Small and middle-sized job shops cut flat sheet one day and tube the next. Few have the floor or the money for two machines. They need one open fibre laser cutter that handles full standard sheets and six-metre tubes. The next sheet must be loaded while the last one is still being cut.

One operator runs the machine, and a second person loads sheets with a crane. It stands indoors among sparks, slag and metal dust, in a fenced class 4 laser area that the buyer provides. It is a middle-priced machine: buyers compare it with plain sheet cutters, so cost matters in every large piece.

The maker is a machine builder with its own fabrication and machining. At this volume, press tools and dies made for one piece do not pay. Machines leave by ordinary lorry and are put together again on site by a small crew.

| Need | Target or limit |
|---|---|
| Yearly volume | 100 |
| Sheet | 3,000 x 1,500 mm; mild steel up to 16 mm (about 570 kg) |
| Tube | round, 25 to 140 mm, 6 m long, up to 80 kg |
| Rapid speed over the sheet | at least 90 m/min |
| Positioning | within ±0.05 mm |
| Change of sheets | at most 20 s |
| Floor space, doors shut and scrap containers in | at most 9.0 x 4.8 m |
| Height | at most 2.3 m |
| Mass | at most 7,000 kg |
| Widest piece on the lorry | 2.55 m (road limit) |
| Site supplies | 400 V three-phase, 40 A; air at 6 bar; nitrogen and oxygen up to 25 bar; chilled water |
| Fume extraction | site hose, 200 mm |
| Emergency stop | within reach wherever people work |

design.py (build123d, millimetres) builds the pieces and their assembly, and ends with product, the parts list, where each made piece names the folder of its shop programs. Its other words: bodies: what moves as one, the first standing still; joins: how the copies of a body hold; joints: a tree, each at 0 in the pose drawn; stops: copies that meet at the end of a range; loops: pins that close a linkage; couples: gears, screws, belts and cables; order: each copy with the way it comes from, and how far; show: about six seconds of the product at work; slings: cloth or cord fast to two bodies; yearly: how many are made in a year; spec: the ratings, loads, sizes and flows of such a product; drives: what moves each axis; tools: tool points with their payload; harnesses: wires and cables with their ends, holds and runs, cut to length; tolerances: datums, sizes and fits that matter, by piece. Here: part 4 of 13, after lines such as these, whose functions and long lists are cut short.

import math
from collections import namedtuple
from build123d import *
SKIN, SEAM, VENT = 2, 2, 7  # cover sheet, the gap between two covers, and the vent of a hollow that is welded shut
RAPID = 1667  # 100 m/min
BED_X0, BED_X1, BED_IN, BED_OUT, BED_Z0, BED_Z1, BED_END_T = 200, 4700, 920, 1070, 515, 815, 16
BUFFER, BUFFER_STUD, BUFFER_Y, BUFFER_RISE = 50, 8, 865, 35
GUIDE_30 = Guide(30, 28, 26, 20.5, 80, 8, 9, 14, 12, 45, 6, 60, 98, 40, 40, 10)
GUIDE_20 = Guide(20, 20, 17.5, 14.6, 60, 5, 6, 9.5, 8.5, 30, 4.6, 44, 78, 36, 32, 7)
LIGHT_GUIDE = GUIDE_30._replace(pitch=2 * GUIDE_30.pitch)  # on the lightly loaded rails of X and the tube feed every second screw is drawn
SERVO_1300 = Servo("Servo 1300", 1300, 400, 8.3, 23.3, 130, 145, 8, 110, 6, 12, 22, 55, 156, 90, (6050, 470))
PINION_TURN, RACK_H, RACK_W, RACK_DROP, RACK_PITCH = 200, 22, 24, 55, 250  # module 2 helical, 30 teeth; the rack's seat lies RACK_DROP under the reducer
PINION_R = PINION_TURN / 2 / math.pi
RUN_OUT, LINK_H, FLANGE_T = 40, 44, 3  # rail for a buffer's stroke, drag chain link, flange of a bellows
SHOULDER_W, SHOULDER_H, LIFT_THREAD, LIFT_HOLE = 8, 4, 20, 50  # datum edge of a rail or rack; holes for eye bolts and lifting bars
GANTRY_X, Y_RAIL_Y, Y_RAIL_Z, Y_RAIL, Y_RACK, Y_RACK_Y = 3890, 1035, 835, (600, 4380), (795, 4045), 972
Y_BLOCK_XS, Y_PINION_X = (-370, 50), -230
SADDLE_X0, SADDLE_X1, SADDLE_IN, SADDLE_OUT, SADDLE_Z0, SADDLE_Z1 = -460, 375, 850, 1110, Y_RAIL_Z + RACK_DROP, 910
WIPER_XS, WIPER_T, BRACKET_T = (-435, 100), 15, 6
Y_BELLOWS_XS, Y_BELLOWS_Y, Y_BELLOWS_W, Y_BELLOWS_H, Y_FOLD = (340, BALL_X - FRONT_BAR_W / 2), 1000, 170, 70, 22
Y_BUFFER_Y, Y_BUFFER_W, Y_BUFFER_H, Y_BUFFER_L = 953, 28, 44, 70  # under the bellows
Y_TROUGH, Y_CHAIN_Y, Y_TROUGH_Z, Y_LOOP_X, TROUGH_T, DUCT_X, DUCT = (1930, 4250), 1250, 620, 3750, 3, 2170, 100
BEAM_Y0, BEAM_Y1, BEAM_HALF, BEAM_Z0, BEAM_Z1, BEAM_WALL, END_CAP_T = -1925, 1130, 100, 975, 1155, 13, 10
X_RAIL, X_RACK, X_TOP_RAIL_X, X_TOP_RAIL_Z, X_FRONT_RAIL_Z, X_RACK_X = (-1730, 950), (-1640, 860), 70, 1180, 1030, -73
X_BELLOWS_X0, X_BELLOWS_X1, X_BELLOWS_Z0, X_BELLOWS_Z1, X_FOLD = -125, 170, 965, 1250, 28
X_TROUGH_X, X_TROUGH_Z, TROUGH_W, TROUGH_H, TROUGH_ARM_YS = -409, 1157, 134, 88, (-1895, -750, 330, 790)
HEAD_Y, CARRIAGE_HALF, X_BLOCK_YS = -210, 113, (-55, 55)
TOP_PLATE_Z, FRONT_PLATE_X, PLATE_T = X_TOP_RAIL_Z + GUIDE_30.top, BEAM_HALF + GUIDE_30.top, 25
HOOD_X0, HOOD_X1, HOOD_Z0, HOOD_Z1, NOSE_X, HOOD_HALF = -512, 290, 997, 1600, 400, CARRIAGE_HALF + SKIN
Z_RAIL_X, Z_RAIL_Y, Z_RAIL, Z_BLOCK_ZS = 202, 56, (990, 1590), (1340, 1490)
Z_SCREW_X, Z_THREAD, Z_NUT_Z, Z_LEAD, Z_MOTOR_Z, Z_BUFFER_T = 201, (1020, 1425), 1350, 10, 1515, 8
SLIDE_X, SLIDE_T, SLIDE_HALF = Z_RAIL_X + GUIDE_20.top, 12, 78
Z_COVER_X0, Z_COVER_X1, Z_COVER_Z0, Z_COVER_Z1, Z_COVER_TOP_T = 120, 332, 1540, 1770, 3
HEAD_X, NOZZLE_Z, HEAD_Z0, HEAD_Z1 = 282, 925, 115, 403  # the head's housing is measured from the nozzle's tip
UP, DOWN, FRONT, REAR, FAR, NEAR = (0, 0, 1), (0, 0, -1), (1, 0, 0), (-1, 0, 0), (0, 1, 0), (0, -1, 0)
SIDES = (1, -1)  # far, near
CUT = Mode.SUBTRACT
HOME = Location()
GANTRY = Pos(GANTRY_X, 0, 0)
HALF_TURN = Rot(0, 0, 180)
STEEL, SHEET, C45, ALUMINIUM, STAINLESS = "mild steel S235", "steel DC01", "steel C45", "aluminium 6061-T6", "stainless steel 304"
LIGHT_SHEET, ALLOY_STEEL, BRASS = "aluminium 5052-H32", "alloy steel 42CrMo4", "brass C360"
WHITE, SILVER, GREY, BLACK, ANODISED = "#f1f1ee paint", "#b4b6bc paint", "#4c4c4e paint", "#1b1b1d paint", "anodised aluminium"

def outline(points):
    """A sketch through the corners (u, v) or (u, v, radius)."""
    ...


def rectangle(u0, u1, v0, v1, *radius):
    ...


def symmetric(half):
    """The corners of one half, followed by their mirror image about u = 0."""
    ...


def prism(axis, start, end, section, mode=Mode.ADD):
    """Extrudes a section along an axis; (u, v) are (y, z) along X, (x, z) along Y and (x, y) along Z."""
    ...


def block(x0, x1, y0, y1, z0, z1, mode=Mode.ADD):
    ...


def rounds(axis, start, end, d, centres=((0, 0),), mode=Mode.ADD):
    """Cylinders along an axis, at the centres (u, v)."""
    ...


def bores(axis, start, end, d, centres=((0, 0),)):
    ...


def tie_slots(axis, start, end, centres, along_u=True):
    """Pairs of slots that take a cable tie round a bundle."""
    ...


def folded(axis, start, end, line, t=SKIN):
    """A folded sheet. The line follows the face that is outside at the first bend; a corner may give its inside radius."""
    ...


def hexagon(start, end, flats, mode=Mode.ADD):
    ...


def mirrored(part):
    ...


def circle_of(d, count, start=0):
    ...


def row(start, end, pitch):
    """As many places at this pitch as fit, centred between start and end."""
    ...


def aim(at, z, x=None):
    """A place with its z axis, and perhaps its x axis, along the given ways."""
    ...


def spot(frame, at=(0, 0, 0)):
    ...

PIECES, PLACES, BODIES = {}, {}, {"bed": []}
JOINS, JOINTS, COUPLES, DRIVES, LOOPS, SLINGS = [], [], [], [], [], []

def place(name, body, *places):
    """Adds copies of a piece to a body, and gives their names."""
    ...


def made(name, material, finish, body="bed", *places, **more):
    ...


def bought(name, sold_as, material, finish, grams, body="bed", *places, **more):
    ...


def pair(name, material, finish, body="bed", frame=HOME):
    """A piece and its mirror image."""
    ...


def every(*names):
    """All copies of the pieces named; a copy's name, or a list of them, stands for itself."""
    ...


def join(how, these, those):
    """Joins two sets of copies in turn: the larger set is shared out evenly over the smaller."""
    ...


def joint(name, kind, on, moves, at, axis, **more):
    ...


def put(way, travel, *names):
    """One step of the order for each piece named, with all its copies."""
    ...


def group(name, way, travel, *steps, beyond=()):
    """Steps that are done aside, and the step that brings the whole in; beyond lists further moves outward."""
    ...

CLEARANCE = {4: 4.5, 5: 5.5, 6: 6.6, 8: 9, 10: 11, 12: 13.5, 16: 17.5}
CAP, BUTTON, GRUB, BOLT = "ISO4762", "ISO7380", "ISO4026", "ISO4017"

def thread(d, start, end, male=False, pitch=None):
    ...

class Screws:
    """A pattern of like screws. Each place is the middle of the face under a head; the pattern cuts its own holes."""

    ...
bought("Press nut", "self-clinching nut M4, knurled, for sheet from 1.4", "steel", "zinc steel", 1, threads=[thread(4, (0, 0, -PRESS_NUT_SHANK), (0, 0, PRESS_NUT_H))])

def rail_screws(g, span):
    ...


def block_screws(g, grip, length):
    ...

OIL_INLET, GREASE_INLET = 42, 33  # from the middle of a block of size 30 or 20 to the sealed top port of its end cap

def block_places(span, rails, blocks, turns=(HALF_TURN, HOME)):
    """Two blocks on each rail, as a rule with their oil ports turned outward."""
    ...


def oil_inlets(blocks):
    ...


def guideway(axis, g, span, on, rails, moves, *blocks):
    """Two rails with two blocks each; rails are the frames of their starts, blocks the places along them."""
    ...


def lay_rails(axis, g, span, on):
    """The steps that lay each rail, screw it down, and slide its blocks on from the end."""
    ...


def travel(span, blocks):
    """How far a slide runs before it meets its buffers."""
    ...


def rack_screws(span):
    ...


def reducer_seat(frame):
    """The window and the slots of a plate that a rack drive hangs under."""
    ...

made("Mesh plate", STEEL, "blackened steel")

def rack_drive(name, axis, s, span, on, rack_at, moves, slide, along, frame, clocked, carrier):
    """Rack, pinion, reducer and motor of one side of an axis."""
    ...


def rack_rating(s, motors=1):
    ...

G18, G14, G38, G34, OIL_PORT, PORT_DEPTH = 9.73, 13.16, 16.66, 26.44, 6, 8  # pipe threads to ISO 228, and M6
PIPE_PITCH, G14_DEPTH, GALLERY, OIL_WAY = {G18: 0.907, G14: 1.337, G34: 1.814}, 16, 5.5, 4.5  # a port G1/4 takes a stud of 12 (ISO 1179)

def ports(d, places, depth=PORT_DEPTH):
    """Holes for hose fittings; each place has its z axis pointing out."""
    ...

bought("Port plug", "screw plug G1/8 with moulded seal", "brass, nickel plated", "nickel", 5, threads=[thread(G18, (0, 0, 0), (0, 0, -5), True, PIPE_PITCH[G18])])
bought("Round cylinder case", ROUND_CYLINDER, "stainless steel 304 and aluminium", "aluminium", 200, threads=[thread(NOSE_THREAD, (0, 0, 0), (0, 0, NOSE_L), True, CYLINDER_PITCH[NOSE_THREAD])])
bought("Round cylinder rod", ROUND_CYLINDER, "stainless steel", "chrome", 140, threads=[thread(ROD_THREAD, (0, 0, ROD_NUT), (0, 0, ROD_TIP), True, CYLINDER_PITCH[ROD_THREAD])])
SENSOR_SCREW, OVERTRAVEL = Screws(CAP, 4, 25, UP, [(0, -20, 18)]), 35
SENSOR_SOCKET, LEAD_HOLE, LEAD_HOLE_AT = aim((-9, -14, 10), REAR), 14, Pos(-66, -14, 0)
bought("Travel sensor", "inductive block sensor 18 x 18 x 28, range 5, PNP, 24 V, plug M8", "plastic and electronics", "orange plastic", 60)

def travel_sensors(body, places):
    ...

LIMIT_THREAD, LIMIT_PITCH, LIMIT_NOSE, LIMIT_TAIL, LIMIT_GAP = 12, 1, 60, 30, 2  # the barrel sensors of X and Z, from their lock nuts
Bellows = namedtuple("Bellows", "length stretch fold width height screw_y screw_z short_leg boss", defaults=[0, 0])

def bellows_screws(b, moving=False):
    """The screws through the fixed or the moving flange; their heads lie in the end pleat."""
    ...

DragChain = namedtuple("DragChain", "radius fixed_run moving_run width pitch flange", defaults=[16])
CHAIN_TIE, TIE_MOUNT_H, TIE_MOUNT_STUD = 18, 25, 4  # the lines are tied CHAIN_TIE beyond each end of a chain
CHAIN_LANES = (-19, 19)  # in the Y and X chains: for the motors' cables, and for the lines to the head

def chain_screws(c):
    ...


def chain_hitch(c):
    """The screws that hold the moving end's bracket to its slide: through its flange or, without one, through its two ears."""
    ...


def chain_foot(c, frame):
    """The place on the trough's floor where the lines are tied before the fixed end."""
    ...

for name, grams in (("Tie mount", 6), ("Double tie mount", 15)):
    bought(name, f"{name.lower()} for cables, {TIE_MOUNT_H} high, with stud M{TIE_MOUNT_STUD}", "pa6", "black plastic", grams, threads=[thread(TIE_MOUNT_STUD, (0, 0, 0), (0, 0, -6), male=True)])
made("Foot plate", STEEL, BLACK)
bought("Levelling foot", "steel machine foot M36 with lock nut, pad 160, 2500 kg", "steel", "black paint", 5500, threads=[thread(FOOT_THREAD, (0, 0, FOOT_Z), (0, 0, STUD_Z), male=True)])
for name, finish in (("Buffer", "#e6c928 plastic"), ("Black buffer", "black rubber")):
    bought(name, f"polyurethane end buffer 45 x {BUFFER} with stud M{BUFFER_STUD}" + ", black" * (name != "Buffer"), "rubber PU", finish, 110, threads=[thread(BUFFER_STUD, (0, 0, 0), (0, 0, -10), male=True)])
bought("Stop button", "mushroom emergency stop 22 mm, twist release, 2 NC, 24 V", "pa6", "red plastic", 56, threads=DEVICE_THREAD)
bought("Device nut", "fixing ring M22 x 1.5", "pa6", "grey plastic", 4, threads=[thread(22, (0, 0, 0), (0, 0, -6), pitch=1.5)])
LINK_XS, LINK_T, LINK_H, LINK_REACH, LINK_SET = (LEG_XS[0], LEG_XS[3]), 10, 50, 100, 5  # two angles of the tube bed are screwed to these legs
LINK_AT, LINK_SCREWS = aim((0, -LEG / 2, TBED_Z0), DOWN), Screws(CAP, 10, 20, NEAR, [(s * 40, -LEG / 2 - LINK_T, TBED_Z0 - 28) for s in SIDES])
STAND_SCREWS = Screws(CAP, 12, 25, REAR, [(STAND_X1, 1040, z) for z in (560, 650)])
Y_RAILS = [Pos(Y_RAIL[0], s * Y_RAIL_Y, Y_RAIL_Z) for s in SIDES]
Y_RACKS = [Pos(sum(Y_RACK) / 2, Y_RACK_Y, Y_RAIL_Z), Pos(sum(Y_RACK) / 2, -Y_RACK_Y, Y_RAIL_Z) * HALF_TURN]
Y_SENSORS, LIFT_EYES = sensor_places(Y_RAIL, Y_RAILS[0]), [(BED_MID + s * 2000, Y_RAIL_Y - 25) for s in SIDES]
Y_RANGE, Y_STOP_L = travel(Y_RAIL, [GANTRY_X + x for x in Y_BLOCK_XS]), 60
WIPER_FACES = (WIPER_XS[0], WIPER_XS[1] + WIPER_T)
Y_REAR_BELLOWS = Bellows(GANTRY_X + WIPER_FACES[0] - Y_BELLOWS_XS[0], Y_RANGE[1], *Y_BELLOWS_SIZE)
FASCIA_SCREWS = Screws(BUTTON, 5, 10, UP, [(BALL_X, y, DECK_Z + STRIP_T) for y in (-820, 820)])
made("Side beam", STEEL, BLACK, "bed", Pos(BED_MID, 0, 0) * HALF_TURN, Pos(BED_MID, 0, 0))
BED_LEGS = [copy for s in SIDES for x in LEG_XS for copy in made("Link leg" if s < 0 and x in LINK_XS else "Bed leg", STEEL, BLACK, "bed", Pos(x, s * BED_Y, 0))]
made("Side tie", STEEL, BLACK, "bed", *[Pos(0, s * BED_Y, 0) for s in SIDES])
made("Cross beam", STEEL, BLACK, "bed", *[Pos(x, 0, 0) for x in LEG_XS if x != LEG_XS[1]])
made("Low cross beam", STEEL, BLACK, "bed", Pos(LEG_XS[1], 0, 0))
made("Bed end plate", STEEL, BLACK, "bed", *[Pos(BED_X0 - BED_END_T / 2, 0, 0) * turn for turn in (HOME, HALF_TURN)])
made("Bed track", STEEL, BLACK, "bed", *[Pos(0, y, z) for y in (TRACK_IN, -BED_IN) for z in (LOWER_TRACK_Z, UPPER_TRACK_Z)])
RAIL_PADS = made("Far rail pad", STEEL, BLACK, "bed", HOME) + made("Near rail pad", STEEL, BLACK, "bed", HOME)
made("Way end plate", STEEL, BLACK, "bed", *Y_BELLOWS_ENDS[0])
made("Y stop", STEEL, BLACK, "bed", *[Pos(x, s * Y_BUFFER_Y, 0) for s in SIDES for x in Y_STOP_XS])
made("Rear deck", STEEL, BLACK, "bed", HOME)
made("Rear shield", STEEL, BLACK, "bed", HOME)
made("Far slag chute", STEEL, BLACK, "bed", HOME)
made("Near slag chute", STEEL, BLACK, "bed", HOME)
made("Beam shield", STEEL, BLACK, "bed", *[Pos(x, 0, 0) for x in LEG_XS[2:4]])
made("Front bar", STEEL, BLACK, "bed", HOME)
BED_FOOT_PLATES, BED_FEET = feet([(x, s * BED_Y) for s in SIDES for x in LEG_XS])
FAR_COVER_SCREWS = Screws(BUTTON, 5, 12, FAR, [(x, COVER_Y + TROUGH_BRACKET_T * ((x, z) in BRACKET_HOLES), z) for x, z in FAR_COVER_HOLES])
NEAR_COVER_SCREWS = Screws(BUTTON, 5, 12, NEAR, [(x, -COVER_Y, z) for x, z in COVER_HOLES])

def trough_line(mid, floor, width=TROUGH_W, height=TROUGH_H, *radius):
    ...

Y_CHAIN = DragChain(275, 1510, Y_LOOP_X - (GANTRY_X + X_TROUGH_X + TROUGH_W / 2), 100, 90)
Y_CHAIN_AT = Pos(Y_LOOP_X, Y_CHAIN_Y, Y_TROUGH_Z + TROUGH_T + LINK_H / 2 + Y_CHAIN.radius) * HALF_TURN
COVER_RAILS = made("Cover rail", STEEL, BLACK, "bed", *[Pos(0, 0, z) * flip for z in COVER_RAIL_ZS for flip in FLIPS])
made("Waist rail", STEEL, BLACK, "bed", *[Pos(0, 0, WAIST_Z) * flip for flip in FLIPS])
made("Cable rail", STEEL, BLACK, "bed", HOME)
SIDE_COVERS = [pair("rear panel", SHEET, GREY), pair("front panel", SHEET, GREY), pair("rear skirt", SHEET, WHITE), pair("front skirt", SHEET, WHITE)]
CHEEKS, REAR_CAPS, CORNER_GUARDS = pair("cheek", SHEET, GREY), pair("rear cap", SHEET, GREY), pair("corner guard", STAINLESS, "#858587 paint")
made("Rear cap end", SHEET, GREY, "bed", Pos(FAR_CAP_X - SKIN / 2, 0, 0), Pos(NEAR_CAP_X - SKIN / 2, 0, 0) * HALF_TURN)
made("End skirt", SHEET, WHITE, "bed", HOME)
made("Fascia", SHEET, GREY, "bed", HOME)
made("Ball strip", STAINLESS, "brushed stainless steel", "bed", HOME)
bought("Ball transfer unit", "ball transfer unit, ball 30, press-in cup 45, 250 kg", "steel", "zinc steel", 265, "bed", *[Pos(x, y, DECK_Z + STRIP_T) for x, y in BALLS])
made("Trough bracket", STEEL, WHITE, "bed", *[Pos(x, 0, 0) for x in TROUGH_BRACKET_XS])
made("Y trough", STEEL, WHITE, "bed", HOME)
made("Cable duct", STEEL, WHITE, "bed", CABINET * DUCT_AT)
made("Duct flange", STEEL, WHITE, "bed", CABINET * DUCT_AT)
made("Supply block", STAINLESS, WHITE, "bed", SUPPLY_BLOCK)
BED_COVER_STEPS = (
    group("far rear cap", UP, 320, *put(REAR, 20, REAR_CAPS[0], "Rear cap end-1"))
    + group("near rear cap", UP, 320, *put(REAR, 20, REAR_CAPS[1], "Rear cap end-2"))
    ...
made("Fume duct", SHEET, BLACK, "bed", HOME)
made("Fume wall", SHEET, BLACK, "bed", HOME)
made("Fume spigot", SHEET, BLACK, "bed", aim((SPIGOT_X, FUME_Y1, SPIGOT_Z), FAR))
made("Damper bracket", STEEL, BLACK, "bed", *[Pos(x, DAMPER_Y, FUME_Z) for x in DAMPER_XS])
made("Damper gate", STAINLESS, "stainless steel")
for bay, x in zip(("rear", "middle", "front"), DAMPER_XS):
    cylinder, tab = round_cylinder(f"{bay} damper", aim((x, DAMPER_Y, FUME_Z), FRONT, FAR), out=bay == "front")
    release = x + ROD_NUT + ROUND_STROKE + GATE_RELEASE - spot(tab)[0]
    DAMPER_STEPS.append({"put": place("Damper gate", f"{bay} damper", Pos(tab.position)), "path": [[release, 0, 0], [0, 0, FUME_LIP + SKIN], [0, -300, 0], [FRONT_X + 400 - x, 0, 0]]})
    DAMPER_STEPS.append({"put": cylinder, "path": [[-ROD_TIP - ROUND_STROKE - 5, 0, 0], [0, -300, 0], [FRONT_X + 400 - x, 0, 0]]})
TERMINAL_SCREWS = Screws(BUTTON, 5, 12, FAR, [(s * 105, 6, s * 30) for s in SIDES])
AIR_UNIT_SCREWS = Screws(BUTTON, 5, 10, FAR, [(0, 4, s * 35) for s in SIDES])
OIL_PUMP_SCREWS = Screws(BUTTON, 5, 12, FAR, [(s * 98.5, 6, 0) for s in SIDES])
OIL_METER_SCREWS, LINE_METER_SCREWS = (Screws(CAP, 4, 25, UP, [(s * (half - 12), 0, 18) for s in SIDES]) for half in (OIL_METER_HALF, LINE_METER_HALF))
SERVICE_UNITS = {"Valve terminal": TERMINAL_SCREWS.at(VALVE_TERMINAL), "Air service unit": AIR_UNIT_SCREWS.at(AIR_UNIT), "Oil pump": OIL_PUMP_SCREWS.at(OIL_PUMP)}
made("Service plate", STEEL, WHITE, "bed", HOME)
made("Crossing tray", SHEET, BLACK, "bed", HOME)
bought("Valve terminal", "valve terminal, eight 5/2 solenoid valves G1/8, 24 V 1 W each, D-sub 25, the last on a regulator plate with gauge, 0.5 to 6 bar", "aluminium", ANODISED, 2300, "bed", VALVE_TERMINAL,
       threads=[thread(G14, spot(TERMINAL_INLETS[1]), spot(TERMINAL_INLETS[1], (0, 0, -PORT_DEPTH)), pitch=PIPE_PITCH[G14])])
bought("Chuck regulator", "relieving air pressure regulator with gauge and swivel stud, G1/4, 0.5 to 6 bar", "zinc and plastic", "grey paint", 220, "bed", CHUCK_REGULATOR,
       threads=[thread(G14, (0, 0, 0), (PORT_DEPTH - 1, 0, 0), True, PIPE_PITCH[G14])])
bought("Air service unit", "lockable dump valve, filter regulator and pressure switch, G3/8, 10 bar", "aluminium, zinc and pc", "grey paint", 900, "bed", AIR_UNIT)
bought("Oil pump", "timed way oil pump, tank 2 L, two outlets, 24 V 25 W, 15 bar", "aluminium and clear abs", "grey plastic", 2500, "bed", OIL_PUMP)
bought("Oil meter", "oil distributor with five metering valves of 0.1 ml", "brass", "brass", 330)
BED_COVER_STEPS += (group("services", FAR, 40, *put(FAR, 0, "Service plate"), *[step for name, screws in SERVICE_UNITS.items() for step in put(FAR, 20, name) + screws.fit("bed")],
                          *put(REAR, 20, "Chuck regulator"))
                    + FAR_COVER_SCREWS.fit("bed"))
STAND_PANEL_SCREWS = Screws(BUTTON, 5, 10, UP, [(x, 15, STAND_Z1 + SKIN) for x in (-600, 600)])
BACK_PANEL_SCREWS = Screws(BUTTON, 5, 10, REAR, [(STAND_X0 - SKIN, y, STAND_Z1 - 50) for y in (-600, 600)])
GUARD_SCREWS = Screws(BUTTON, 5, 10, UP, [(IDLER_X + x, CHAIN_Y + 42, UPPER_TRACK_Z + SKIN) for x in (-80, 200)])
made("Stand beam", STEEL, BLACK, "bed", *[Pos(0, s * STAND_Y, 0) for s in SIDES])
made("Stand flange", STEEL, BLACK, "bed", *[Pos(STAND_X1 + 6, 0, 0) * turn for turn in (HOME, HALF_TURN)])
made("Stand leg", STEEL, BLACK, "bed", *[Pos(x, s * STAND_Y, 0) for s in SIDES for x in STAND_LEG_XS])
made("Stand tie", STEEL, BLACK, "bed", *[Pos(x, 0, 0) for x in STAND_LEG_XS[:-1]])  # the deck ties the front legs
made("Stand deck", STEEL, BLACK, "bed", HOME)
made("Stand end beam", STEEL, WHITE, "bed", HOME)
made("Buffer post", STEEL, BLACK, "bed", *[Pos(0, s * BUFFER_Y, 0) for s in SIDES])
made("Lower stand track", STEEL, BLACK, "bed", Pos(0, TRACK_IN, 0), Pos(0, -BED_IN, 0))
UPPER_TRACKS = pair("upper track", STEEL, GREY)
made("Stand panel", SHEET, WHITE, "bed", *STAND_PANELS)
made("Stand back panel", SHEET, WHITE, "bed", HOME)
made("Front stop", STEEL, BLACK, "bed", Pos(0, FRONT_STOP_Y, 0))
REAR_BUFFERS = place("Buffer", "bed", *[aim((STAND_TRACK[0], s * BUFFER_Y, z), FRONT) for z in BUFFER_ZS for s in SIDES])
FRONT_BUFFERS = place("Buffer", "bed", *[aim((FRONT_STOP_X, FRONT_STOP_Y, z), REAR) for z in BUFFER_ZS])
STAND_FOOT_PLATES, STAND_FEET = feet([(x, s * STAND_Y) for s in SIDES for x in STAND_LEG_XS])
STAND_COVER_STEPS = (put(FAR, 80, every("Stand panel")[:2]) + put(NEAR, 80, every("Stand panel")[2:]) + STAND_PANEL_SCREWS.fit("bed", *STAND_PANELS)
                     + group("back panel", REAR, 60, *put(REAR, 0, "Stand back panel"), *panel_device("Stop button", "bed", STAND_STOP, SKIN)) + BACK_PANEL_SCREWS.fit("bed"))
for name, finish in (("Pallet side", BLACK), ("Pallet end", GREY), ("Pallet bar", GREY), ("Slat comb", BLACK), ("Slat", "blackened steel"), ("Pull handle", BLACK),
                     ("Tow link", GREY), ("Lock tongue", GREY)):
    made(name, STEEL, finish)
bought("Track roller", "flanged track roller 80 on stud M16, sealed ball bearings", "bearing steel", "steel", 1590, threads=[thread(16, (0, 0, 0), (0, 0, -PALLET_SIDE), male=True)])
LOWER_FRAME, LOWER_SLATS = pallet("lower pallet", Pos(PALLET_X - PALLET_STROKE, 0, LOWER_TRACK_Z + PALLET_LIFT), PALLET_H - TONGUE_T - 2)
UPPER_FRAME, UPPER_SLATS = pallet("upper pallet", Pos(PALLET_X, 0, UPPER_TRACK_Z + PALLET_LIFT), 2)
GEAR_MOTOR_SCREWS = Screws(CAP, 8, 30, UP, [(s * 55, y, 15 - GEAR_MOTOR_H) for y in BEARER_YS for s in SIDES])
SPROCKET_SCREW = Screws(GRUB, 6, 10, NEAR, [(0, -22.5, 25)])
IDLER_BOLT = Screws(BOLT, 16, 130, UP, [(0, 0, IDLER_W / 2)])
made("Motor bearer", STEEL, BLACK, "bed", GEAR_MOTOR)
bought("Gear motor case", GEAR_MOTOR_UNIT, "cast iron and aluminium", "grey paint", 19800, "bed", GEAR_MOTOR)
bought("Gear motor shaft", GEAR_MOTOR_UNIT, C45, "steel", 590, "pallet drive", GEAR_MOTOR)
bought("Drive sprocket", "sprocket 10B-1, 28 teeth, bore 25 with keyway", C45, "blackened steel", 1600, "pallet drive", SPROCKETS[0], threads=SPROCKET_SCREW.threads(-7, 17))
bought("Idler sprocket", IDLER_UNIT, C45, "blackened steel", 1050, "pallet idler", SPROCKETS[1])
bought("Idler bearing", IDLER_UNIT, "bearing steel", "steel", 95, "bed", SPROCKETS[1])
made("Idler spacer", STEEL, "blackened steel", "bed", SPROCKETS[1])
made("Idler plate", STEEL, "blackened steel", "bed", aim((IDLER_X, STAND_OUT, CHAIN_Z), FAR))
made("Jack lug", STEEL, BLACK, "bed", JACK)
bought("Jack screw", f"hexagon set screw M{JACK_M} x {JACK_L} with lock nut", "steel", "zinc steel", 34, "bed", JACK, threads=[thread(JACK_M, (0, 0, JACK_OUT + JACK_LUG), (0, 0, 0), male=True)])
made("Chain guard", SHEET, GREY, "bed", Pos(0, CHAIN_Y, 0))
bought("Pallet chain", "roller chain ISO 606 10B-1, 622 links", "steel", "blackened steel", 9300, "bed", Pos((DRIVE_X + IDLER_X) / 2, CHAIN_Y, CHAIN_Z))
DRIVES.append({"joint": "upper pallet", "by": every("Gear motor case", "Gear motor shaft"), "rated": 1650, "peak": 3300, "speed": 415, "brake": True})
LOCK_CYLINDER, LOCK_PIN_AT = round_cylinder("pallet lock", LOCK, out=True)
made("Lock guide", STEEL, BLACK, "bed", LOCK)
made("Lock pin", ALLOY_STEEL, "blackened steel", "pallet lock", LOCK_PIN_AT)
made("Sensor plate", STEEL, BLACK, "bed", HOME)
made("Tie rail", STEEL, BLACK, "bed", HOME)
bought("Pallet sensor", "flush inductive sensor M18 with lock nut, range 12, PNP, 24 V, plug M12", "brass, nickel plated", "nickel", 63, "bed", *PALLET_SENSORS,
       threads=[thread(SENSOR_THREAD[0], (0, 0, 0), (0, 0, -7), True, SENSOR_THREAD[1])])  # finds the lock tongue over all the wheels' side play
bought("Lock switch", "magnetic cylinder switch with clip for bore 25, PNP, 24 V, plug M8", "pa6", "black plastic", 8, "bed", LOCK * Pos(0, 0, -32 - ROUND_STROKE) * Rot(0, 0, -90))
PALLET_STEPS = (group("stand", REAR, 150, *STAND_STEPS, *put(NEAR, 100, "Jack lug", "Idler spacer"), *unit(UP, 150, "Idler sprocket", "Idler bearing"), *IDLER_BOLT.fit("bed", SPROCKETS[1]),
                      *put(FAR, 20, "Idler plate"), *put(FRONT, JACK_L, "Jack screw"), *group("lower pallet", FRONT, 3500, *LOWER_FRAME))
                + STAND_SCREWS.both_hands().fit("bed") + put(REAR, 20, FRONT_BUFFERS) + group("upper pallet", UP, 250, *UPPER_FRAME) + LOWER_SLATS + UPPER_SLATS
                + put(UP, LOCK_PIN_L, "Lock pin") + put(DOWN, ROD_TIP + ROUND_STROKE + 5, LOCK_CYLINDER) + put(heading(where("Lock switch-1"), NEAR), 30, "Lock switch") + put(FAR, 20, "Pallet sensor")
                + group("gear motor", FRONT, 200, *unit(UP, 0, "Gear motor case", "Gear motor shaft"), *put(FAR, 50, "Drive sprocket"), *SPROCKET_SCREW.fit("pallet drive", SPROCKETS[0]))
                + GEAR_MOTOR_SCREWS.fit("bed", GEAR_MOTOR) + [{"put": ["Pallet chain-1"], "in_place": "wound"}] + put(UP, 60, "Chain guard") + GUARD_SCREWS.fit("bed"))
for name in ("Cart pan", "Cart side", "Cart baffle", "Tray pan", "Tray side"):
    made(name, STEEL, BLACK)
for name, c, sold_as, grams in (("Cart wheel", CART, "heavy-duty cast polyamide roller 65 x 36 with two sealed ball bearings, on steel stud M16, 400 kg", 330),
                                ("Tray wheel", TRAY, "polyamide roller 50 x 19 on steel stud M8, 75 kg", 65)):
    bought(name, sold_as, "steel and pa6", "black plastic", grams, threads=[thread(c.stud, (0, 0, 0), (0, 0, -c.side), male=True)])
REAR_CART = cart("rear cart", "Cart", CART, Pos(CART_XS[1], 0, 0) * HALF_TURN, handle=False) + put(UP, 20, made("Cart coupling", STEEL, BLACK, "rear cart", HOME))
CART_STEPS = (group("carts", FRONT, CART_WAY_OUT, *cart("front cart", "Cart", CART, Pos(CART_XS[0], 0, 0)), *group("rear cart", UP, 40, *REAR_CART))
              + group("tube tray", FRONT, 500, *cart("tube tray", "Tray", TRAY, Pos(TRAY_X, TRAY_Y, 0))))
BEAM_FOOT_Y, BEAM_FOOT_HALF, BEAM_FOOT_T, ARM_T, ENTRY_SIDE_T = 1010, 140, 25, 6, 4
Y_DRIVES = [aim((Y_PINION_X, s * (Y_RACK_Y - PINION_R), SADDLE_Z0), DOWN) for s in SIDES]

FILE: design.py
Y_BLOCK_SCREWS = block_screws(GUIDE_30, 21, 30).at(*[Pos(x, Y_RAIL_Y, Y_RAIL_Z) for x in Y_BLOCK_XS])
BEAM_SCREWS = Screws(CAP, 12, 45, UP, [(a * (BEAM_FOOT_HALF - 17), BEAM_FOOT_Y + b * 65, SADDLE_Z1 + BEAM_FOOT_T) for a in SIDES for b in SIDES])
MOTOR_COVER_LINE = [(X_BELLOWS_X0 - 2, 1222), (-338, 1200), (-338, 1150), (-430, 1150), (-430, SADDLE_Z1 + SKIN), (SADDLE_X0 + 4, SADDLE_Z1 + SKIN)]
MOTOR_COVER_HALF = (SADDLE_OUT - SKIN - SADDLE_IN - ENTRY_SIDE_T) / 2
MOTOR_COVER_Y = SADDLE_OUT - SKIN - MOTOR_COVER_HALF
MOTOR_COVER_SCREWS = Screws(BUTTON, 5, 10, UP, [(SADDLE_X0 + 15, s * 90, SADDLE_Z1 + SKIN) for s in SIDES])
X_RAILS = [aim((X_TOP_RAIL_X, X_RAIL[0], X_TOP_RAIL_Z), UP, FAR), aim((BEAM_HALF, X_RAIL[0], X_FRONT_RAIL_Z), FRONT, FAR)]
X_RACK_AT = aim((X_RACK_X, sum(X_RACK) / 2, TOP_PLATE_Z - RACK_DROP), UP, FAR)
END_CAP_HOLES = [(s * 70, z) for s in SIDES for z in (1000, 1060)]
END_CAP_SCREWS = Screws(CAP, 8, 25, places=[aim((x, y + s * END_CAP_T, z), (0, s, 0)) for y, s in zip((BEAM_Y1, BEAM_Y0), SIDES) for x, z in END_CAP_HOLES])
ARM_SCREWS = Screws(CAP, 8, 20, REAR, [(-BEAM_HALF - ARM_T, -8, z) for z in (1092, 1126)])
X_BLOCKS = [HEAD_Y + y for y in X_BLOCK_YS]
X_RANGE = travel(X_RAIL, X_BLOCKS)
X_BUFFER_X, X_BUFFER_Z, STRIKER_HALF = 122, 1095, 25  # behind the carriage's front plate
X_BELLOWS_SIZE = (X_FOLD, X_BELLOWS_X1 - X_BELLOWS_X0, X_BELLOWS_Z1 - X_BELLOWS_Z0, 80, X_BELLOWS_Z1 - X_BELLOWS_Z0 - 9)
X_BELLOWS_BOSS = 3  # keeps the flange off the heads of the hood's screws
X_FAR_BELLOWS = Bellows(BEAM_Y1 - HEAD_Y - HOOD_HALF - X_BELLOWS_BOSS, -X_RANGE[0], *X_BELLOWS_SIZE, short_leg=-1, boss=X_BELLOWS_BOSS)
X_NEAR_BELLOWS = Bellows(HEAD_Y - HOOD_HALF - BEAM_Y0 - X_BELLOWS_BOSS, X_RANGE[1], *X_BELLOWS_SIZE, short_leg=1, boss=X_BELLOWS_BOSS)
X_BELLOWS_ENDS = [aim(((X_BELLOWS_X0 + X_BELLOWS_X1) / 2, y, X_BELLOWS_Z0), UP, way) for y, way in ((BEAM_Y1, NEAR), (BEAM_Y0, FAR))]
X_HITCH_SCREWS = bellows_screws(X_FAR_BELLOWS, moving=True).at(Pos(0, -HEAD_Y, 0) * X_BELLOWS_ENDS[0]).both_hands()
X_CHAIN = DragChain(159, 710, 710, 100, 80, flange=0)
X_TIE_YS, X_DROP_Y, ARM_TIE_X, X_FLOOR = (1050, 720), 560, X_TROUGH_X + 85, X_TROUGH_Z + TROUGH_T
Y_TIE_MOUNT = Pos(X_TROUGH_X + TROUGH_W / 2 - CHAIN_TIE, Y_CHAIN_Y, X_FLOOR)
LINE_METER = aim((X_TROUGH_X + TROUGH_W / 2 - TROUGH_T, 890, X_TROUGH_Z + TROUGH_H - 15), REAR, FAR)
SADDLE_OIL_PORTS = {"rear block": (oil_inlets(Y_BLOCK_XS)[0], Y_RAIL_Y), "front block": (Y_PINION_X - 90, Y_RAIL_Y), "rack": (Y_PINION_X - 120, Y_RACK_Y + 3)}  # each has its own metering valve
SADDLE_GALLERY, SADDLE_PLUG = 4.8, Screws(GRUB, 6, 10, FRONT, [(SADDLE_X1, Y_RAIL_Y, (SADDLE_Z0 + SADDLE_Z1) / 2)])
X_SENSOR_X, X_SENSOR_Y = 31, 90
X_CHAIN_AT = aim((X_TROUGH_X, HEAD_Y - 300, X_TROUGH_Z + TROUGH_T + LINK_H / 2 + X_CHAIN.radius), UP, FAR)


def make_far_saddle():
    relief = [(SLIDE_X + SLIDE_T / 2 - x, SADDLE_IN + y, 10) for x, y in symmetric([(35, 0), (15, 20)])]  # lets the Z slide's dog down to the lower pallet
    with BuildPart() as saddle:
        prism("Z", SADDLE_Z0, SADDLE_Z1, [(SADDLE_X0, SADDLE_IN), *relief, (SADDLE_X1 - 55, SADDLE_IN, 40), (SADDLE_X1, SADDLE_IN + 45, 20),
                                          (SADDLE_X1, SADDLE_OUT - 45, 20), (SADDLE_X1 - 55, SADDLE_OUT, 40), (SADDLE_X0, SADDLE_OUT)])
        for x in Y_BLOCK_XS:
            block(x - GUIDE_30.block_l / 2, x + GUIDE_30.block_l / 2, Y_RAIL_Y - 30, Y_RAIL_Y + 30, Y_RAIL_Z + GUIDE_30.top, SADDLE_Z0)
        Y_BLOCK_SCREWS.clear(sunk=9)
        reducer_seat(Y_DRIVES[0])
        BEAM_SCREWS.tap()
        MOTOR_COVER_SCREWS.at(Pos(0, MOTOR_COVER_Y, 0)).tap()
        SADDLE_PLUG.tap()
        SADDLE_PLUG.drill(SADDLE_GALLERY, 0, SADDLE_OIL_PORTS["front block"][0] - SADDLE_X1 - OIL_WAY)  # leads under the beam's foot to the front block alone
        bores("Z", Y_RAIL_Z, SADDLE_Z1 - 7, OIL_WAY, [(oil_inlets(Y_BLOCK_XS)[1], Y_RAIL_Y)])
        for port, floor in zip(SADDLE_OIL_PORTS.values(), (Y_RAIL_Z, SADDLE_Z0 + 4, SADDLE_Z0)):
            bores("Z", floor, SADDLE_Z1, OIL_PORT, [port])
    return saddle.part


def make_near_saddle():
    return mirrored(make_far_saddle())

def make_saddle_wiper():
    """Takes a bellows' moving end, and a buffer on its wide leg."""
    half, top, neck, y = Y_BELLOWS_W / 2, SADDLE_Z0 - BED_Z1, Y_BELLOWS_H - Y_FOLD, Y_BUFFER_Y - Y_BELLOWS_Y
    with BuildPart() as wiper:
        prism("X", -WIPER_T / 2, WIPER_T / 2, [(half, top), (half, 2), (half - Y_FOLD, 2), (half - Y_FOLD, neck), (y + Y_BUFFER_W / 2, neck), (y + Y_BUFFER_W / 2, 2), (-half, 2), (-half, top)])
        bellows_screws(Y_REAR_BELLOWS).at(Pos(WIPER_T / 2, 0, 0)).tap(through=2 * WIPER_T)
        bores("X", -WIPER_T, WIPER_T, BUFFER_STUD, [(y, 2 + Y_BUFFER_H / 2)])
    return wiper.part


def make_y_buffer():
    with BuildPart() as buffer:
        prism("Z", 0, Y_BUFFER_L, rectangle(-Y_BUFFER_H / 2, Y_BUFFER_H / 2, -Y_BUFFER_W / 2, Y_BUFFER_W / 2, 4))
        rounds("Z", -12, 0, BUFFER_STUD)
        bores("Z", 12, Y_BUFFER_L, 9)
        hexagon(7, 12, 6, CUT)
    return buffer.part


BEAM_BAY, BEAM_BODY, BEAM_HOLE_Z = (BEAM_Y1 - BEAM_Y0 - 20) / 8, BEAM_HALF - 5, BEAM_Z0 + 65  # the machined seats stand proud of the cast walls
DOG_L, DOG_Z, X_EDGE = RUN_OUT + OVERTRAVEL + max(X_BLOCK_YS) + GUIDE_30.block_l / 2 - X_SENSOR_Y, TOP_PLATE_Z - LIMIT_NOSE - LIMIT_GAP, X_TOP_RAIL_X - GUIDE_30.width / 2
X_SHOULDER = (X_EDGE - SHOULDER_W, X_EDGE, X_RAIL[0] + 5, X_RAIL[1] - 5)
BEAM_PADS = [(X_SHOULDER[0], X_TOP_RAIL_X + 16, *X_RAIL, X_TOP_RAIL_Z), (X_RACK_X - RACK_H, X_RACK_X, *X_RACK, TOP_PLATE_Z - RACK_DROP),
             *[(X_SENSOR_X - 11, X_SENSOR_X + 7, y, y + DOG_L, DOG_Z) for y in (X_RAIL[0], X_RAIL[1] - DOG_L)]]  # under rail and rack; the limit sensors' dogs
FRONT_SEAT = (*X_RAIL, X_FRONT_RAIL_Z - 16, X_FRONT_RAIL_Z + 16)
ARM_SEATS = [(y - 30, y + 30, 1080, BEAM_Z1 - 10) for y in TROUGH_ARM_YS]


def beam_casting(stock=0):
    """A ribbed box on two hollow feet, with stock on its seats."""
    inner, sole, instep, neck = BEAM_BODY - BEAM_WALL, SADDLE_Z1 - stock, SADDLE_Z1 + BEAM_FOOT_T, BEAM_BODY - 4
    floor, roof = BEAM_Z0 + BEAM_WALL, BEAM_Z1 - BEAM_WALL
    room = [(-inner, floor), (inner - 4, floor), (inner - 4, X_FRONT_RAIL_Z + 25), (inner, X_FRONT_RAIL_Z + 50), (inner, roof), (-inner, roof)]
    prism("Y", BEAM_Y0 - stock, BEAM_Y1 + stock, rectangle(-BEAM_BODY, BEAM_BODY, BEAM_Z0, BEAM_Z1, 4))
    for *pad, top in BEAM_PADS:
        block(*pad, roof, top + stock)
    block(BEAM_BODY, BEAM_HALF + stock, *FRONT_SEAT)
    for seat in ARM_SEATS:
        block(-BEAM_HALF - stock, -BEAM_BODY, *seat)
    for end, s in zip(X_RANGE, SIDES):  # the lugs that the carriage's buffers meet
        y, tip = HEAD_Y + end - s * (STRIKER_HALF + BUFFER), X_BELLOWS_X1 - X_FOLD - 2
        prism("Z", X_BUFFER_Z - 22, X_BUFFER_Z + 22, [(BEAM_BODY, y), (tip, y), (tip, y - s * 15), (BEAM_BODY, y - s * 45)])
    for y in (BEAM_FOOT_Y, -BEAM_FOOT_Y):
        prism("Y", y - 90, y + 90, symmetric([(BEAM_FOOT_HALF, sole), (BEAM_FOOT_HALF, instep, 4), (neck, instep, 10), (neck, BEAM_Z0)]))
        for toe in (y - 90, y + 90 - BEAM_WALL):
            prism("Y", toe, toe + BEAM_WALL, [(80, sole), (SADDLE_X1 - 55, sole), (SADDLE_X1 - 55, SADDLE_Z1 + 10, 5), (HEAD_X - 25, SADDLE_Z1 + 10, 20),
                                              (X_BELLOWS_X1, SADDLE_Z1 + 45, 20), (80, SADDLE_Z1 + 45)])
        prism("Z", sole, BEAM_Z0, rectangle(-76, 76, y - 72, y + 72, 20), CUT)
    with BuildPart(mode=Mode.PRIVATE) as bay:
        prism("Y", (BEAM_WALL - BEAM_BAY) / 2, (BEAM_BAY - BEAM_WALL) / 2, [(*corner, 12) for corner in room])
        fillet(bay.faces().filter_by(Plane.XZ).edges(), 5)
    for y in row(BEAM_Y0, BEAM_Y1, BEAM_BAY):
        add(Pos(0, y, 0) * bay.part, mode=CUT)
        bores("X", -BEAM_BODY, -inner, 70, [(y + s * BEAM_BAY / 4, BEAM_HOLE_Z) for s in SIDES])
    bores("Y", BEAM_Y0 - stock, BEAM_Y1 + stock, 90, [(0, (BEAM_Z0 + BEAM_Z1) / 2)])


def make_gantry_beam():
    with BuildPart() as beam:
        beam_casting()
        block(*X_SHOULDER, X_TOP_RAIL_Z, X_TOP_RAIL_Z + SHOULDER_H)  # datum edge
        for screws in (rail_screws(LIGHT_GUIDE, X_RAIL).at(*X_RAILS), rack_screws(X_RACK).at(X_RACK_AT),
                       END_CAP_SCREWS, ARM_SCREWS.at(*[Pos(0, y, 0) for y in TROUGH_ARM_YS])):
            screws.tap()
        BEAM_SCREWS.both_hands().clear()
    return beam.part


def make_far_end_cap():
    x0, x1, z0, z1 = X_BELLOWS_X0 - 5, X_BELLOWS_X1 + 2, X_BELLOWS_Z0 - 7, X_BELLOWS_Z1 + 2
    with BuildPart() as cap:
        prism("Y", 0, END_CAP_T, [(x0, z0, 5), (x1, z0, 5), (x1, z1, 25), (x0, z1, 5)])
        bores("Y", 0, END_CAP_T, CLEARANCE[END_CAP_SCREWS.m], END_CAP_HOLES)
        bellows_screws(X_FAR_BELLOWS).at(Pos(0, -BEAM_Y1, 0) * X_BELLOWS_ENDS[0]).tap()
    return cap.part


def make_near_end_cap():
    return mirrored(make_far_end_cap())


def make_motor_cover():
    with BuildPart() as cover:
        folded("Y", -MOTOR_COVER_HALF, MOTOR_COVER_HALF, MOTOR_COVER_LINE)
        MOTOR_COVER_SCREWS.clear()
    return cover.part


def make_motor_cover_side(t=SKIN):
    top, brow, nook, step, heel, _ = MOTOR_COVER_LINE
    with BuildPart() as side:
        prism("Y", -t / 2, t / 2, [top, (*brow, 2 * SKIN), (*nook, SKIN), (*step, 2 * SKIN), (heel[0], SADDLE_Z1), (top[0], SADDLE_Z1)])
    return side.part


def make_motor_cover_entry_side():
    """Stays on the saddle with the cables, so that the cover draws off outward from under the X trough."""
    with BuildPart() as side:
        add(make_motor_cover_side(ENTRY_SIDE_T))
        prism("Y", -ENTRY_SIDE_T, ENTRY_SIDE_T, rectangle(-395, -320, 1055, 1143, 12), CUT)
    return side.part


def make_trough_arm():
    """A tapered web, with one flange on the beam and one under the trough."""
    half, root, toe, foot, head = 30, -BEAM_HALF - 3 * ARM_T, ARM_TIE_X + 20, ARM_SEATS[0][2], X_TROUGH_Z - 3 * ARM_T
    with BuildPart() as arm:
        folded("X", toe, root, [(-half, X_TROUGH_Z), (half, X_TROUGH_Z), (half, head)], ARM_T)
        prism("Y", half - ARM_T, half, [(root, head), (toe, head), (toe, head - 28), (root, foot)])
        folded("Z", foot, head, [(-BEAM_HALF, -half), (-BEAM_HALF, half), (root, half)], ARM_T)
        block(X_TROUGH_X - TROUGH_W / 2, toe, -half, half - 3 * ARM_T, X_TROUGH_Z - ARM_T, X_TROUGH_Z)
        ARM_SCREWS.clear()
        bores("Z", X_TROUGH_Z - ARM_T, X_TROUGH_Z, 7, [(ARM_TIE_X + s * 8, 0) for s in SIDES])  # for a cable tie
    return arm.part


def make_x_trough():
    with BuildPart() as trough:
        folded("Y", BEAM_Y0 - END_CAP_T, Y_CHAIN_Y + 60, trough_line(X_TROUGH_X, X_TROUGH_Z, TROUGH_W, TROUGH_H, 4), TROUGH_T)
        prism("X", X_TROUGH_X, 0, rectangle(Y_CHAIN_Y - 42, Y_CHAIN_Y + 42, X_TROUGH_Z + 20, X_TROUGH_Z + 56, 6), CUT)
        chain_screws(X_CHAIN).at(X_CHAIN_AT).tap()
        chain_hitch(Y_CHAIN).at(GANTRY.inverse() * Y_CHAIN_AT).tap()
        tie_slots("Z", X_TROUGH_Z, X_FLOOR, [(X_TROUGH_X - lane, y) for lane in CHAIN_LANES for y in (*X_TIE_YS, chain_foot(X_CHAIN, X_CHAIN_AT)[1])], along_u=False)
        ports(TIE_MOUNT_STUD, [Y_TIE_MOUNT])
        LINE_METER_SCREWS.at(LINE_METER).tap()
        prism("Z", X_TROUGH_Z, X_FLOOR, rectangle(X_TROUGH_X, X_TROUGH_X + 45, X_DROP_Y - 70, X_DROP_Y + 70, 15), CUT)  # for the Y motors' cables
    return trough.part


guideway("Y", GUIDE_30, Y_RAIL, "bed", Y_RAILS, "gantry", [GANTRY_X + x for x in Y_BLOCK_XS])
joint("y axis", "slide", "bed", "gantry", (GANTRY_X, 0, Y_RAIL_Z), FRONT, range=Y_RANGE)
SADDLES = pair("saddle", STEEL, WHITE, "gantry", GANTRY)
made("Saddle wiper", STEEL, WHITE, "gantry", *[GANTRY * Pos(x + WIPER_T / 2, s * Y_BELLOWS_Y, BED_Z1) * turn for s, turn in zip(SIDES, (HOME, HALF_TURN)) for x in WIPER_XS])
bought("Y buffer", f"cellular polyurethane buffer {Y_BUFFER_W} x {Y_BUFFER_H} x {Y_BUFFER_L} on a steel plate with captive screw M{BUFFER_STUD}, 200 J", "rubber PU", "#e6c928 plastic", 95, "gantry",
       *[GANTRY * aim((x, s * Y_BUFFER_Y, BED_Z1 + 2 + Y_BUFFER_H / 2), way) for s in SIDES for x, way in zip(WIPER_FACES, (REAR, FRONT))],
       threads=[thread(BUFFER_STUD, (0, 0, 0), (0, 0, -12), male=True)])
made("Gantry beam", "aluminium A356", WHITE, "gantry", GANTRY)
made("Far end cap", ALUMINIUM, WHITE, "gantry", GANTRY * Pos(0, BEAM_Y1, 0))
made("Near end cap", ALUMINIUM, WHITE, "gantry", GANTRY * Pos(0, BEAM_Y0, 0))
made("Motor cover", SHEET, WHITE, "gantry", *[GANTRY * Pos(0, s * MOTOR_COVER_Y, 0) for s in SIDES])
for name, y, on in (("Motor cover side", SADDLE_OUT - SKIN / 2, "Motor cover"), ("Motor cover entry side", SADDLE_IN + ENTRY_SIDE_T / 2, SADDLES)):
    join("weld", made(name, SHEET, WHITE, "gantry", *[GANTRY * Pos(0, s * y, 0) for s in SIDES]), on)
made("Trough arm", LIGHT_SHEET, WHITE, "gantry", *[GANTRY * Pos(0, y, 0) for y in TROUGH_ARM_YS])
made("X trough", LIGHT_SHEET, WHITE, "gantry", GANTRY)
bought("Line oil meter", "oil distributor with six metering valves of 0.1 ml, line passing through", "brass", "brass", 380, "gantry", GANTRY * LINE_METER)
GANTRY_MOUNT, = place("Double tie mount", "gantry", GANTRY * Y_TIE_MOUNT)
join("weld", "Saddle wiper", SADDLES)
join("weld", "Trough arm", "X trough")

Y_WAY_STEPS, GANTRY_STEPS, MOTOR_COVER_STEPS = lay_rails("Y", GUIDE_30, Y_RAIL, "bed") + travel_sensors("bed", Y_SENSORS), [], []
for k, hand in enumerate(("far", "near")):
    drive = rack_drive(f"{hand} y", "Y", SERVO_1300, Y_RACK, "bed", Y_RACKS[k], "gantry", "y axis", FRONT, GANTRY * Y_DRIVES[k], 90, SADDLE_Z1 - SADDLE_Z0)
    Y_WAY_STEPS += put(UP, 40, every("Y rack")[k]) + rack_screws(Y_RACK).fit("bed", Y_RACKS[k])
    GANTRY_STEPS += group(f"{hand} saddle", UP, 100, *put(DOWN, 20, SADDLES[k], every("Saddle wiper")[2 * k:][:2]), *put(UP, 20, every("Motor cover entry side")[k]),
                          *put(REAR, 20, every("Y buffer")[2 * k]), *put(FRONT, 20, every("Y buffer")[2 * k + 1]), *drive.steps)
    MOTOR_COVER_STEPS += group(f"{hand} motor cover", UP, 300, *put(UP, 320, *[every(name)[k] for name in ("Motor cover", "Motor cover side")]))
DRIVES.append({"joint": "y axis", "by": drive.motor, **rack_rating(SERVO_1300, motors=2), "speed": RAPID})  # both motors drive, in step; one is named
GANTRY_STEPS += (Y_BLOCK_SCREWS.both_hands().fit("gantry", GANTRY) + SADDLE_PLUG.both_hands().fit("gantry", GANTRY)
                 + put(UP, 300, "Gantry beam") + BEAM_SCREWS.both_hands().fit("gantry", GANTRY)
                 + MOTOR_COVER_STEPS + MOTOR_COVER_SCREWS.fit("gantry", *PLACES["Motor cover"])
                 + group("X trough", UP, 160, *put(DOWN, 20, "X trough", "Trough arm")) + ARM_SCREWS.fit("gantry", *PLACES["Trough arm"])
                 + put(UP, 10, GANTRY_MOUNT, "Line oil meter") + LINE_METER_SCREWS.fit("gantry", GANTRY * LINE_METER))


# ---------------------------------------------------------------- Carriage and Z axis

PLATE_FACE, TOP_MID_Z, SUPPORT_AXIS = FRONT_PLATE_X + PLATE_T, TOP_PLATE_Z + PLATE_T / 2, 25
SLIDE_FACE = SLIDE_X + SLIDE_T
X_DRIVE = aim((X_RACK_X + PINION_R, 0, TOP_PLATE_Z), DOWN, FAR)
TOP_BLOCK_SCREWS, FRONT_BLOCK_SCREWS = (block_screws(GUIDE_30, PLATE_T - 9, 25).at(*block_places(X_RAIL, [rail], X_BLOCK_YS)) for rail in X_RAILS)
CORNER_SCREWS = Screws(CAP, 8, 30, FRONT, [(PLATE_FACE - 9, y, TOP_MID_Z) for y in (-90, -30, 30, 90)])
X_BUFFERS = [aim((X_BUFFER_X, s * STRIKER_HALF, X_BUFFER_Z), (0, s, 0)) for s in SIDES]
STRIKER_SCREWS = Screws(CAP, 10, 35, FRONT, [(PLATE_FACE - 10, 0, X_BUFFER_Z + s * 17) for s in SIDES])
HOOD_SCREWS = Screws(BUTTON, 5, 10, FAR, [(x, HOOD_HALF, TOP_MID_Z) for x in (-110, 10)] + [(PLATE_FACE - PLATE_T / 2, HOOD_HALF, HOOD_Z0 + 80)]).both_hands()
Z_RAILS = [aim((Z_RAIL_X, s * Z_RAIL_Y, Z_RAIL[0]), FRONT, UP) for s in SIDES]
Z_BLOCK_SCREWS = block_screws(GUIDE_20, SLIDE_T - 6, 12).at(*block_places(Z_RAIL, Z_RAILS, Z_BLOCK_ZS))
Z_SCREW, Z_MOTOR = Pos(Z_SCREW_X, 0, 0), aim((Z_SCREW_X, 0, Z_MOTOR_Z), DOWN, NEAR)
NUT_FLANGE, NUT_BODY, NUT_D = 10, 47, 28

Z_RIB, Z_NECK, Z_RECESSES, PLUG_NOTCH, MILLED_R = 20, Z_RAIL_Y + 14, (Z_THREAD, (Z_THREAD[1] + 25, Z_RAIL[1] + 20)), (20, Z_MOTOR_Z + 20), 11
MOUNT_WALL, MOUNT_T, MOUNT_R = 10, 12, 3
Z_SHOULDER_END = (Z_RAIL[0] - 25, X_FRONT_RAIL_Z + 45, Z_RAIL_Y + Z_RIB / 2, CARRIAGE_HALF)  # cut back for the screws of the front blocks
FIXED_END_SCREWS = Screws(CAP, 6, 40, FRONT, [(2, s * 23, z) for s in SIDES for z in (6, 19)])  # BK 12
FREE_END_SCREWS = Screws(CAP, 6, 40, FRONT, [(2, s * 23, -10) for s in SIDES])  # BF 12
FIXED_END, FREE_END = Z_SCREW * Pos(0, 0, Z_THREAD[1]), Z_SCREW * Pos(0, 0, Z_THREAD[0])
Z_MOUNT_SCREWS = Screws(CAP, 5, 20, FRONT, [(PLATE_FACE + MOUNT_WALL, s * 24, Z_MOTOR_Z - z) for s in SIDES for z in (26, 42)])
NUT_SCREWS = Screws(CAP, 5, 20, UP, [(x, y, Z_NUT_Z + NUT_FLANGE) for x, y in circle_of(38, 8) if abs(y) > 1])  # DIN 69051 form B
NUT_BRACKET_SCREWS = Screws(CAP, 6, 20, FRONT, [(SLIDE_FACE - 7, s * 23, Z_NUT_Z - z) for s in SIDES for z in (7, 35)])
GREASE_Z, GREASE_WAY = Z_NUT_Z - 18, 3  # the drilled way from the slide's edge through the bracket to the ball nut
Z_NIPPLES = [aim((SLIDE_FACE, s * Z_RAIL_Y, z + GREASE_INLET), FRONT) for s in SIDES for z in Z_BLOCK_ZS]  # all five face forward, behind the nose
NUT_NIPPLE = aim((SLIDE_X + SLIDE_T / 2, -SLIDE_HALF, GREASE_Z), NEAR, FRONT)
HEAD_SCREWS = Screws(CAP, 6, 20, FRONT, [(SLIDE_FACE + 10 - HEAD_X, s * 61, z) for s in SIDES for z in (HEAD_Z0 + 40, HEAD_Z1 - 40)])
Z_COVER_SCREWS = Screws(BUTTON, 5, 10, places=[aim((SLIDE_X + SLIDE_T / 2, s * (SLIDE_HALF + t), z), (0, s, 0)) for s, t in zip(SIDES, (Z_COVER_TOP_T, SKIN)) for z in (Z_COVER_Z0 + 80, Z_COVER_Z1 - 30)])
Z_CHAIN = DragChain(187, 223, 55, 80, 72)
Z_CHAIN_X = HEAD_X - 3 - Z_CHAIN.radius
Z_CHAIN_AT = aim((Z_CHAIN_X, 0, Z_COVER_Z1 + Z_CHAIN.moving_run), FRONT, DOWN)
Z_TIE_MOUNT = aim((SLIDE_FACE, 0, Z_COVER_Z1 - CHAIN_TIE), FRONT)
Z_RANGE = [Z_THREAD[0] + Z_BUFFER_T - Z_NUT_Z + NUT_BODY, Z_THREAD[1] - Z_BUFFER_T - Z_NUT_Z - NUT_FLANGE]
Z_SENSOR_Y, Z_SENSOR_Z, Z_OVERTRAVEL, Z_DOG, Z_SHOULDER_H = 87, 1150, 3, 24, 3
X_SENSORS = [aim((X_SENSOR_X, s * X_SENSOR_Y, TOP_PLATE_Z), DOWN, FAR) for s in SIDES]
Z_SENSORS = [aim((PLATE_FACE, s * Z_SENSOR_Y, Z_SENSOR_Z), FRONT) for s in SIDES]  # for the upper and the lower limit
Z_LEAD_HOLES = [(118, s * 72) for s in SIDES]
CARRIAGE_METER = aim((X_BELLOWS_X0 + 11, 0, TOP_PLATE_Z + PLATE_T), UP, NEAR)
TOP_OIL_PORTS = [aim((x, y, TOP_PLATE_Z + PLATE_T), UP) for x, y in [(X_TOP_RAIL_X, y) for y in oil_inlets(X_BLOCK_YS)] + [(X_RACK_X - 3, 106)]]  # over blocks and rack
FRONT_OIL_PORTS = [aim((PLATE_FACE, y, X_FRONT_RAIL_Z), FRONT) for y in oil_inlets(X_BLOCK_YS)]
BOARD_AT, BOARD_W, BOARD_L, BOARD_T, BOARD_LAND = Pos(72, 0, TOP_PLATE_Z + PLATE_T), 76, 124, 1.6, 10
BOARD_SCREWS = Screws(BUTTON, 4, 8, UP, [(a * (BOARD_W / 2 - 10), b * (BOARD_L - BOARD_LAND) / 2, BOARD_T) for a in SIDES for b in SIDES])
BOARD_RECESS, BOARD_RELIEF = rectangle(-BOARD_W / 2 - 4, BOARD_W / 2 + 4, BOARD_LAND - BOARD_L / 2, BOARD_L / 2 - BOARD_LAND, 9), 4
BOARD_PLUGS = {"J1": ((-28, 0), ("+24V", "X_FAR", "Z_UP", "O2", "N2", "SET", "SIGNAL_0V", "MONITOR", "Z_DOWN", "X_NEAR", "0V")),
               "J2": ((26, 41), ("+24VF", "0V", "X_FAR")), "J3": ((26, 27), ("+24VF", "0V", "Z_UP")),
               "J4": ((26, 15), ("+24VF", "O2_COIL")), "J5": ((26, 4.5), ("+24VF", "N2_COIL")), "J6": ((26, -11.5), ("+24VF", "SET", "SIGNAL_0V", "0V", "MONITOR")),
               "J7": ((26, -29.5), ("+24VF", "0V", "Z_DOWN")), "J8": ((26, -43.5), ("+24VF", "0V", "X_NEAR"))}  # the place of each, and its pins' nets


def make_carriage_top_plate():
    with BuildPart() as plate:
        block(X_BELLOWS_X0, FRONT_PLATE_X, -CARRIAGE_HALF, CARRIAGE_HALF, TOP_PLATE_Z, TOP_PLATE_Z + PLATE_T)
        reducer_seat(X_DRIVE)
        TOP_BLOCK_SCREWS.clear(sunk=9)
        for screws in (CORNER_SCREWS, HOOD_SCREWS, X_HITCH_SCREWS, BOARD_SCREWS.at(BOARD_AT), OIL_METER_SCREWS.at(CARRIAGE_METER)):
            screws.tap()
        extrude(Plane(BOARD_AT) * outline(BOARD_RECESS), amount=BOARD_RELIEF, dir=DOWN, mode=CUT)
        bores("Z", TOP_PLATE_Z, TOP_PLATE_Z + PLATE_T, LIMIT_THREAD, [spot(sensor)[:2] for sensor in X_SENSORS])
        bores("Z", TOP_PLATE_Z, TOP_PLATE_Z + PLATE_T, LEAD_HOLE, Z_LEAD_HOLES)
        ports(OIL_PORT, TOP_OIL_PORTS, PLATE_T)
    return plate.part


def make_carriage_board():
    """Gathers the limit sensors, and drives the gas valves."""
    with BuildPart() as board:
        block(-BOARD_W / 2, BOARD_W / 2, -BOARD_L / 2, BOARD_L / 2, 0, BOARD_T)
        BOARD_SCREWS.drill(4.3, 0, -BOARD_T)
    return board.part
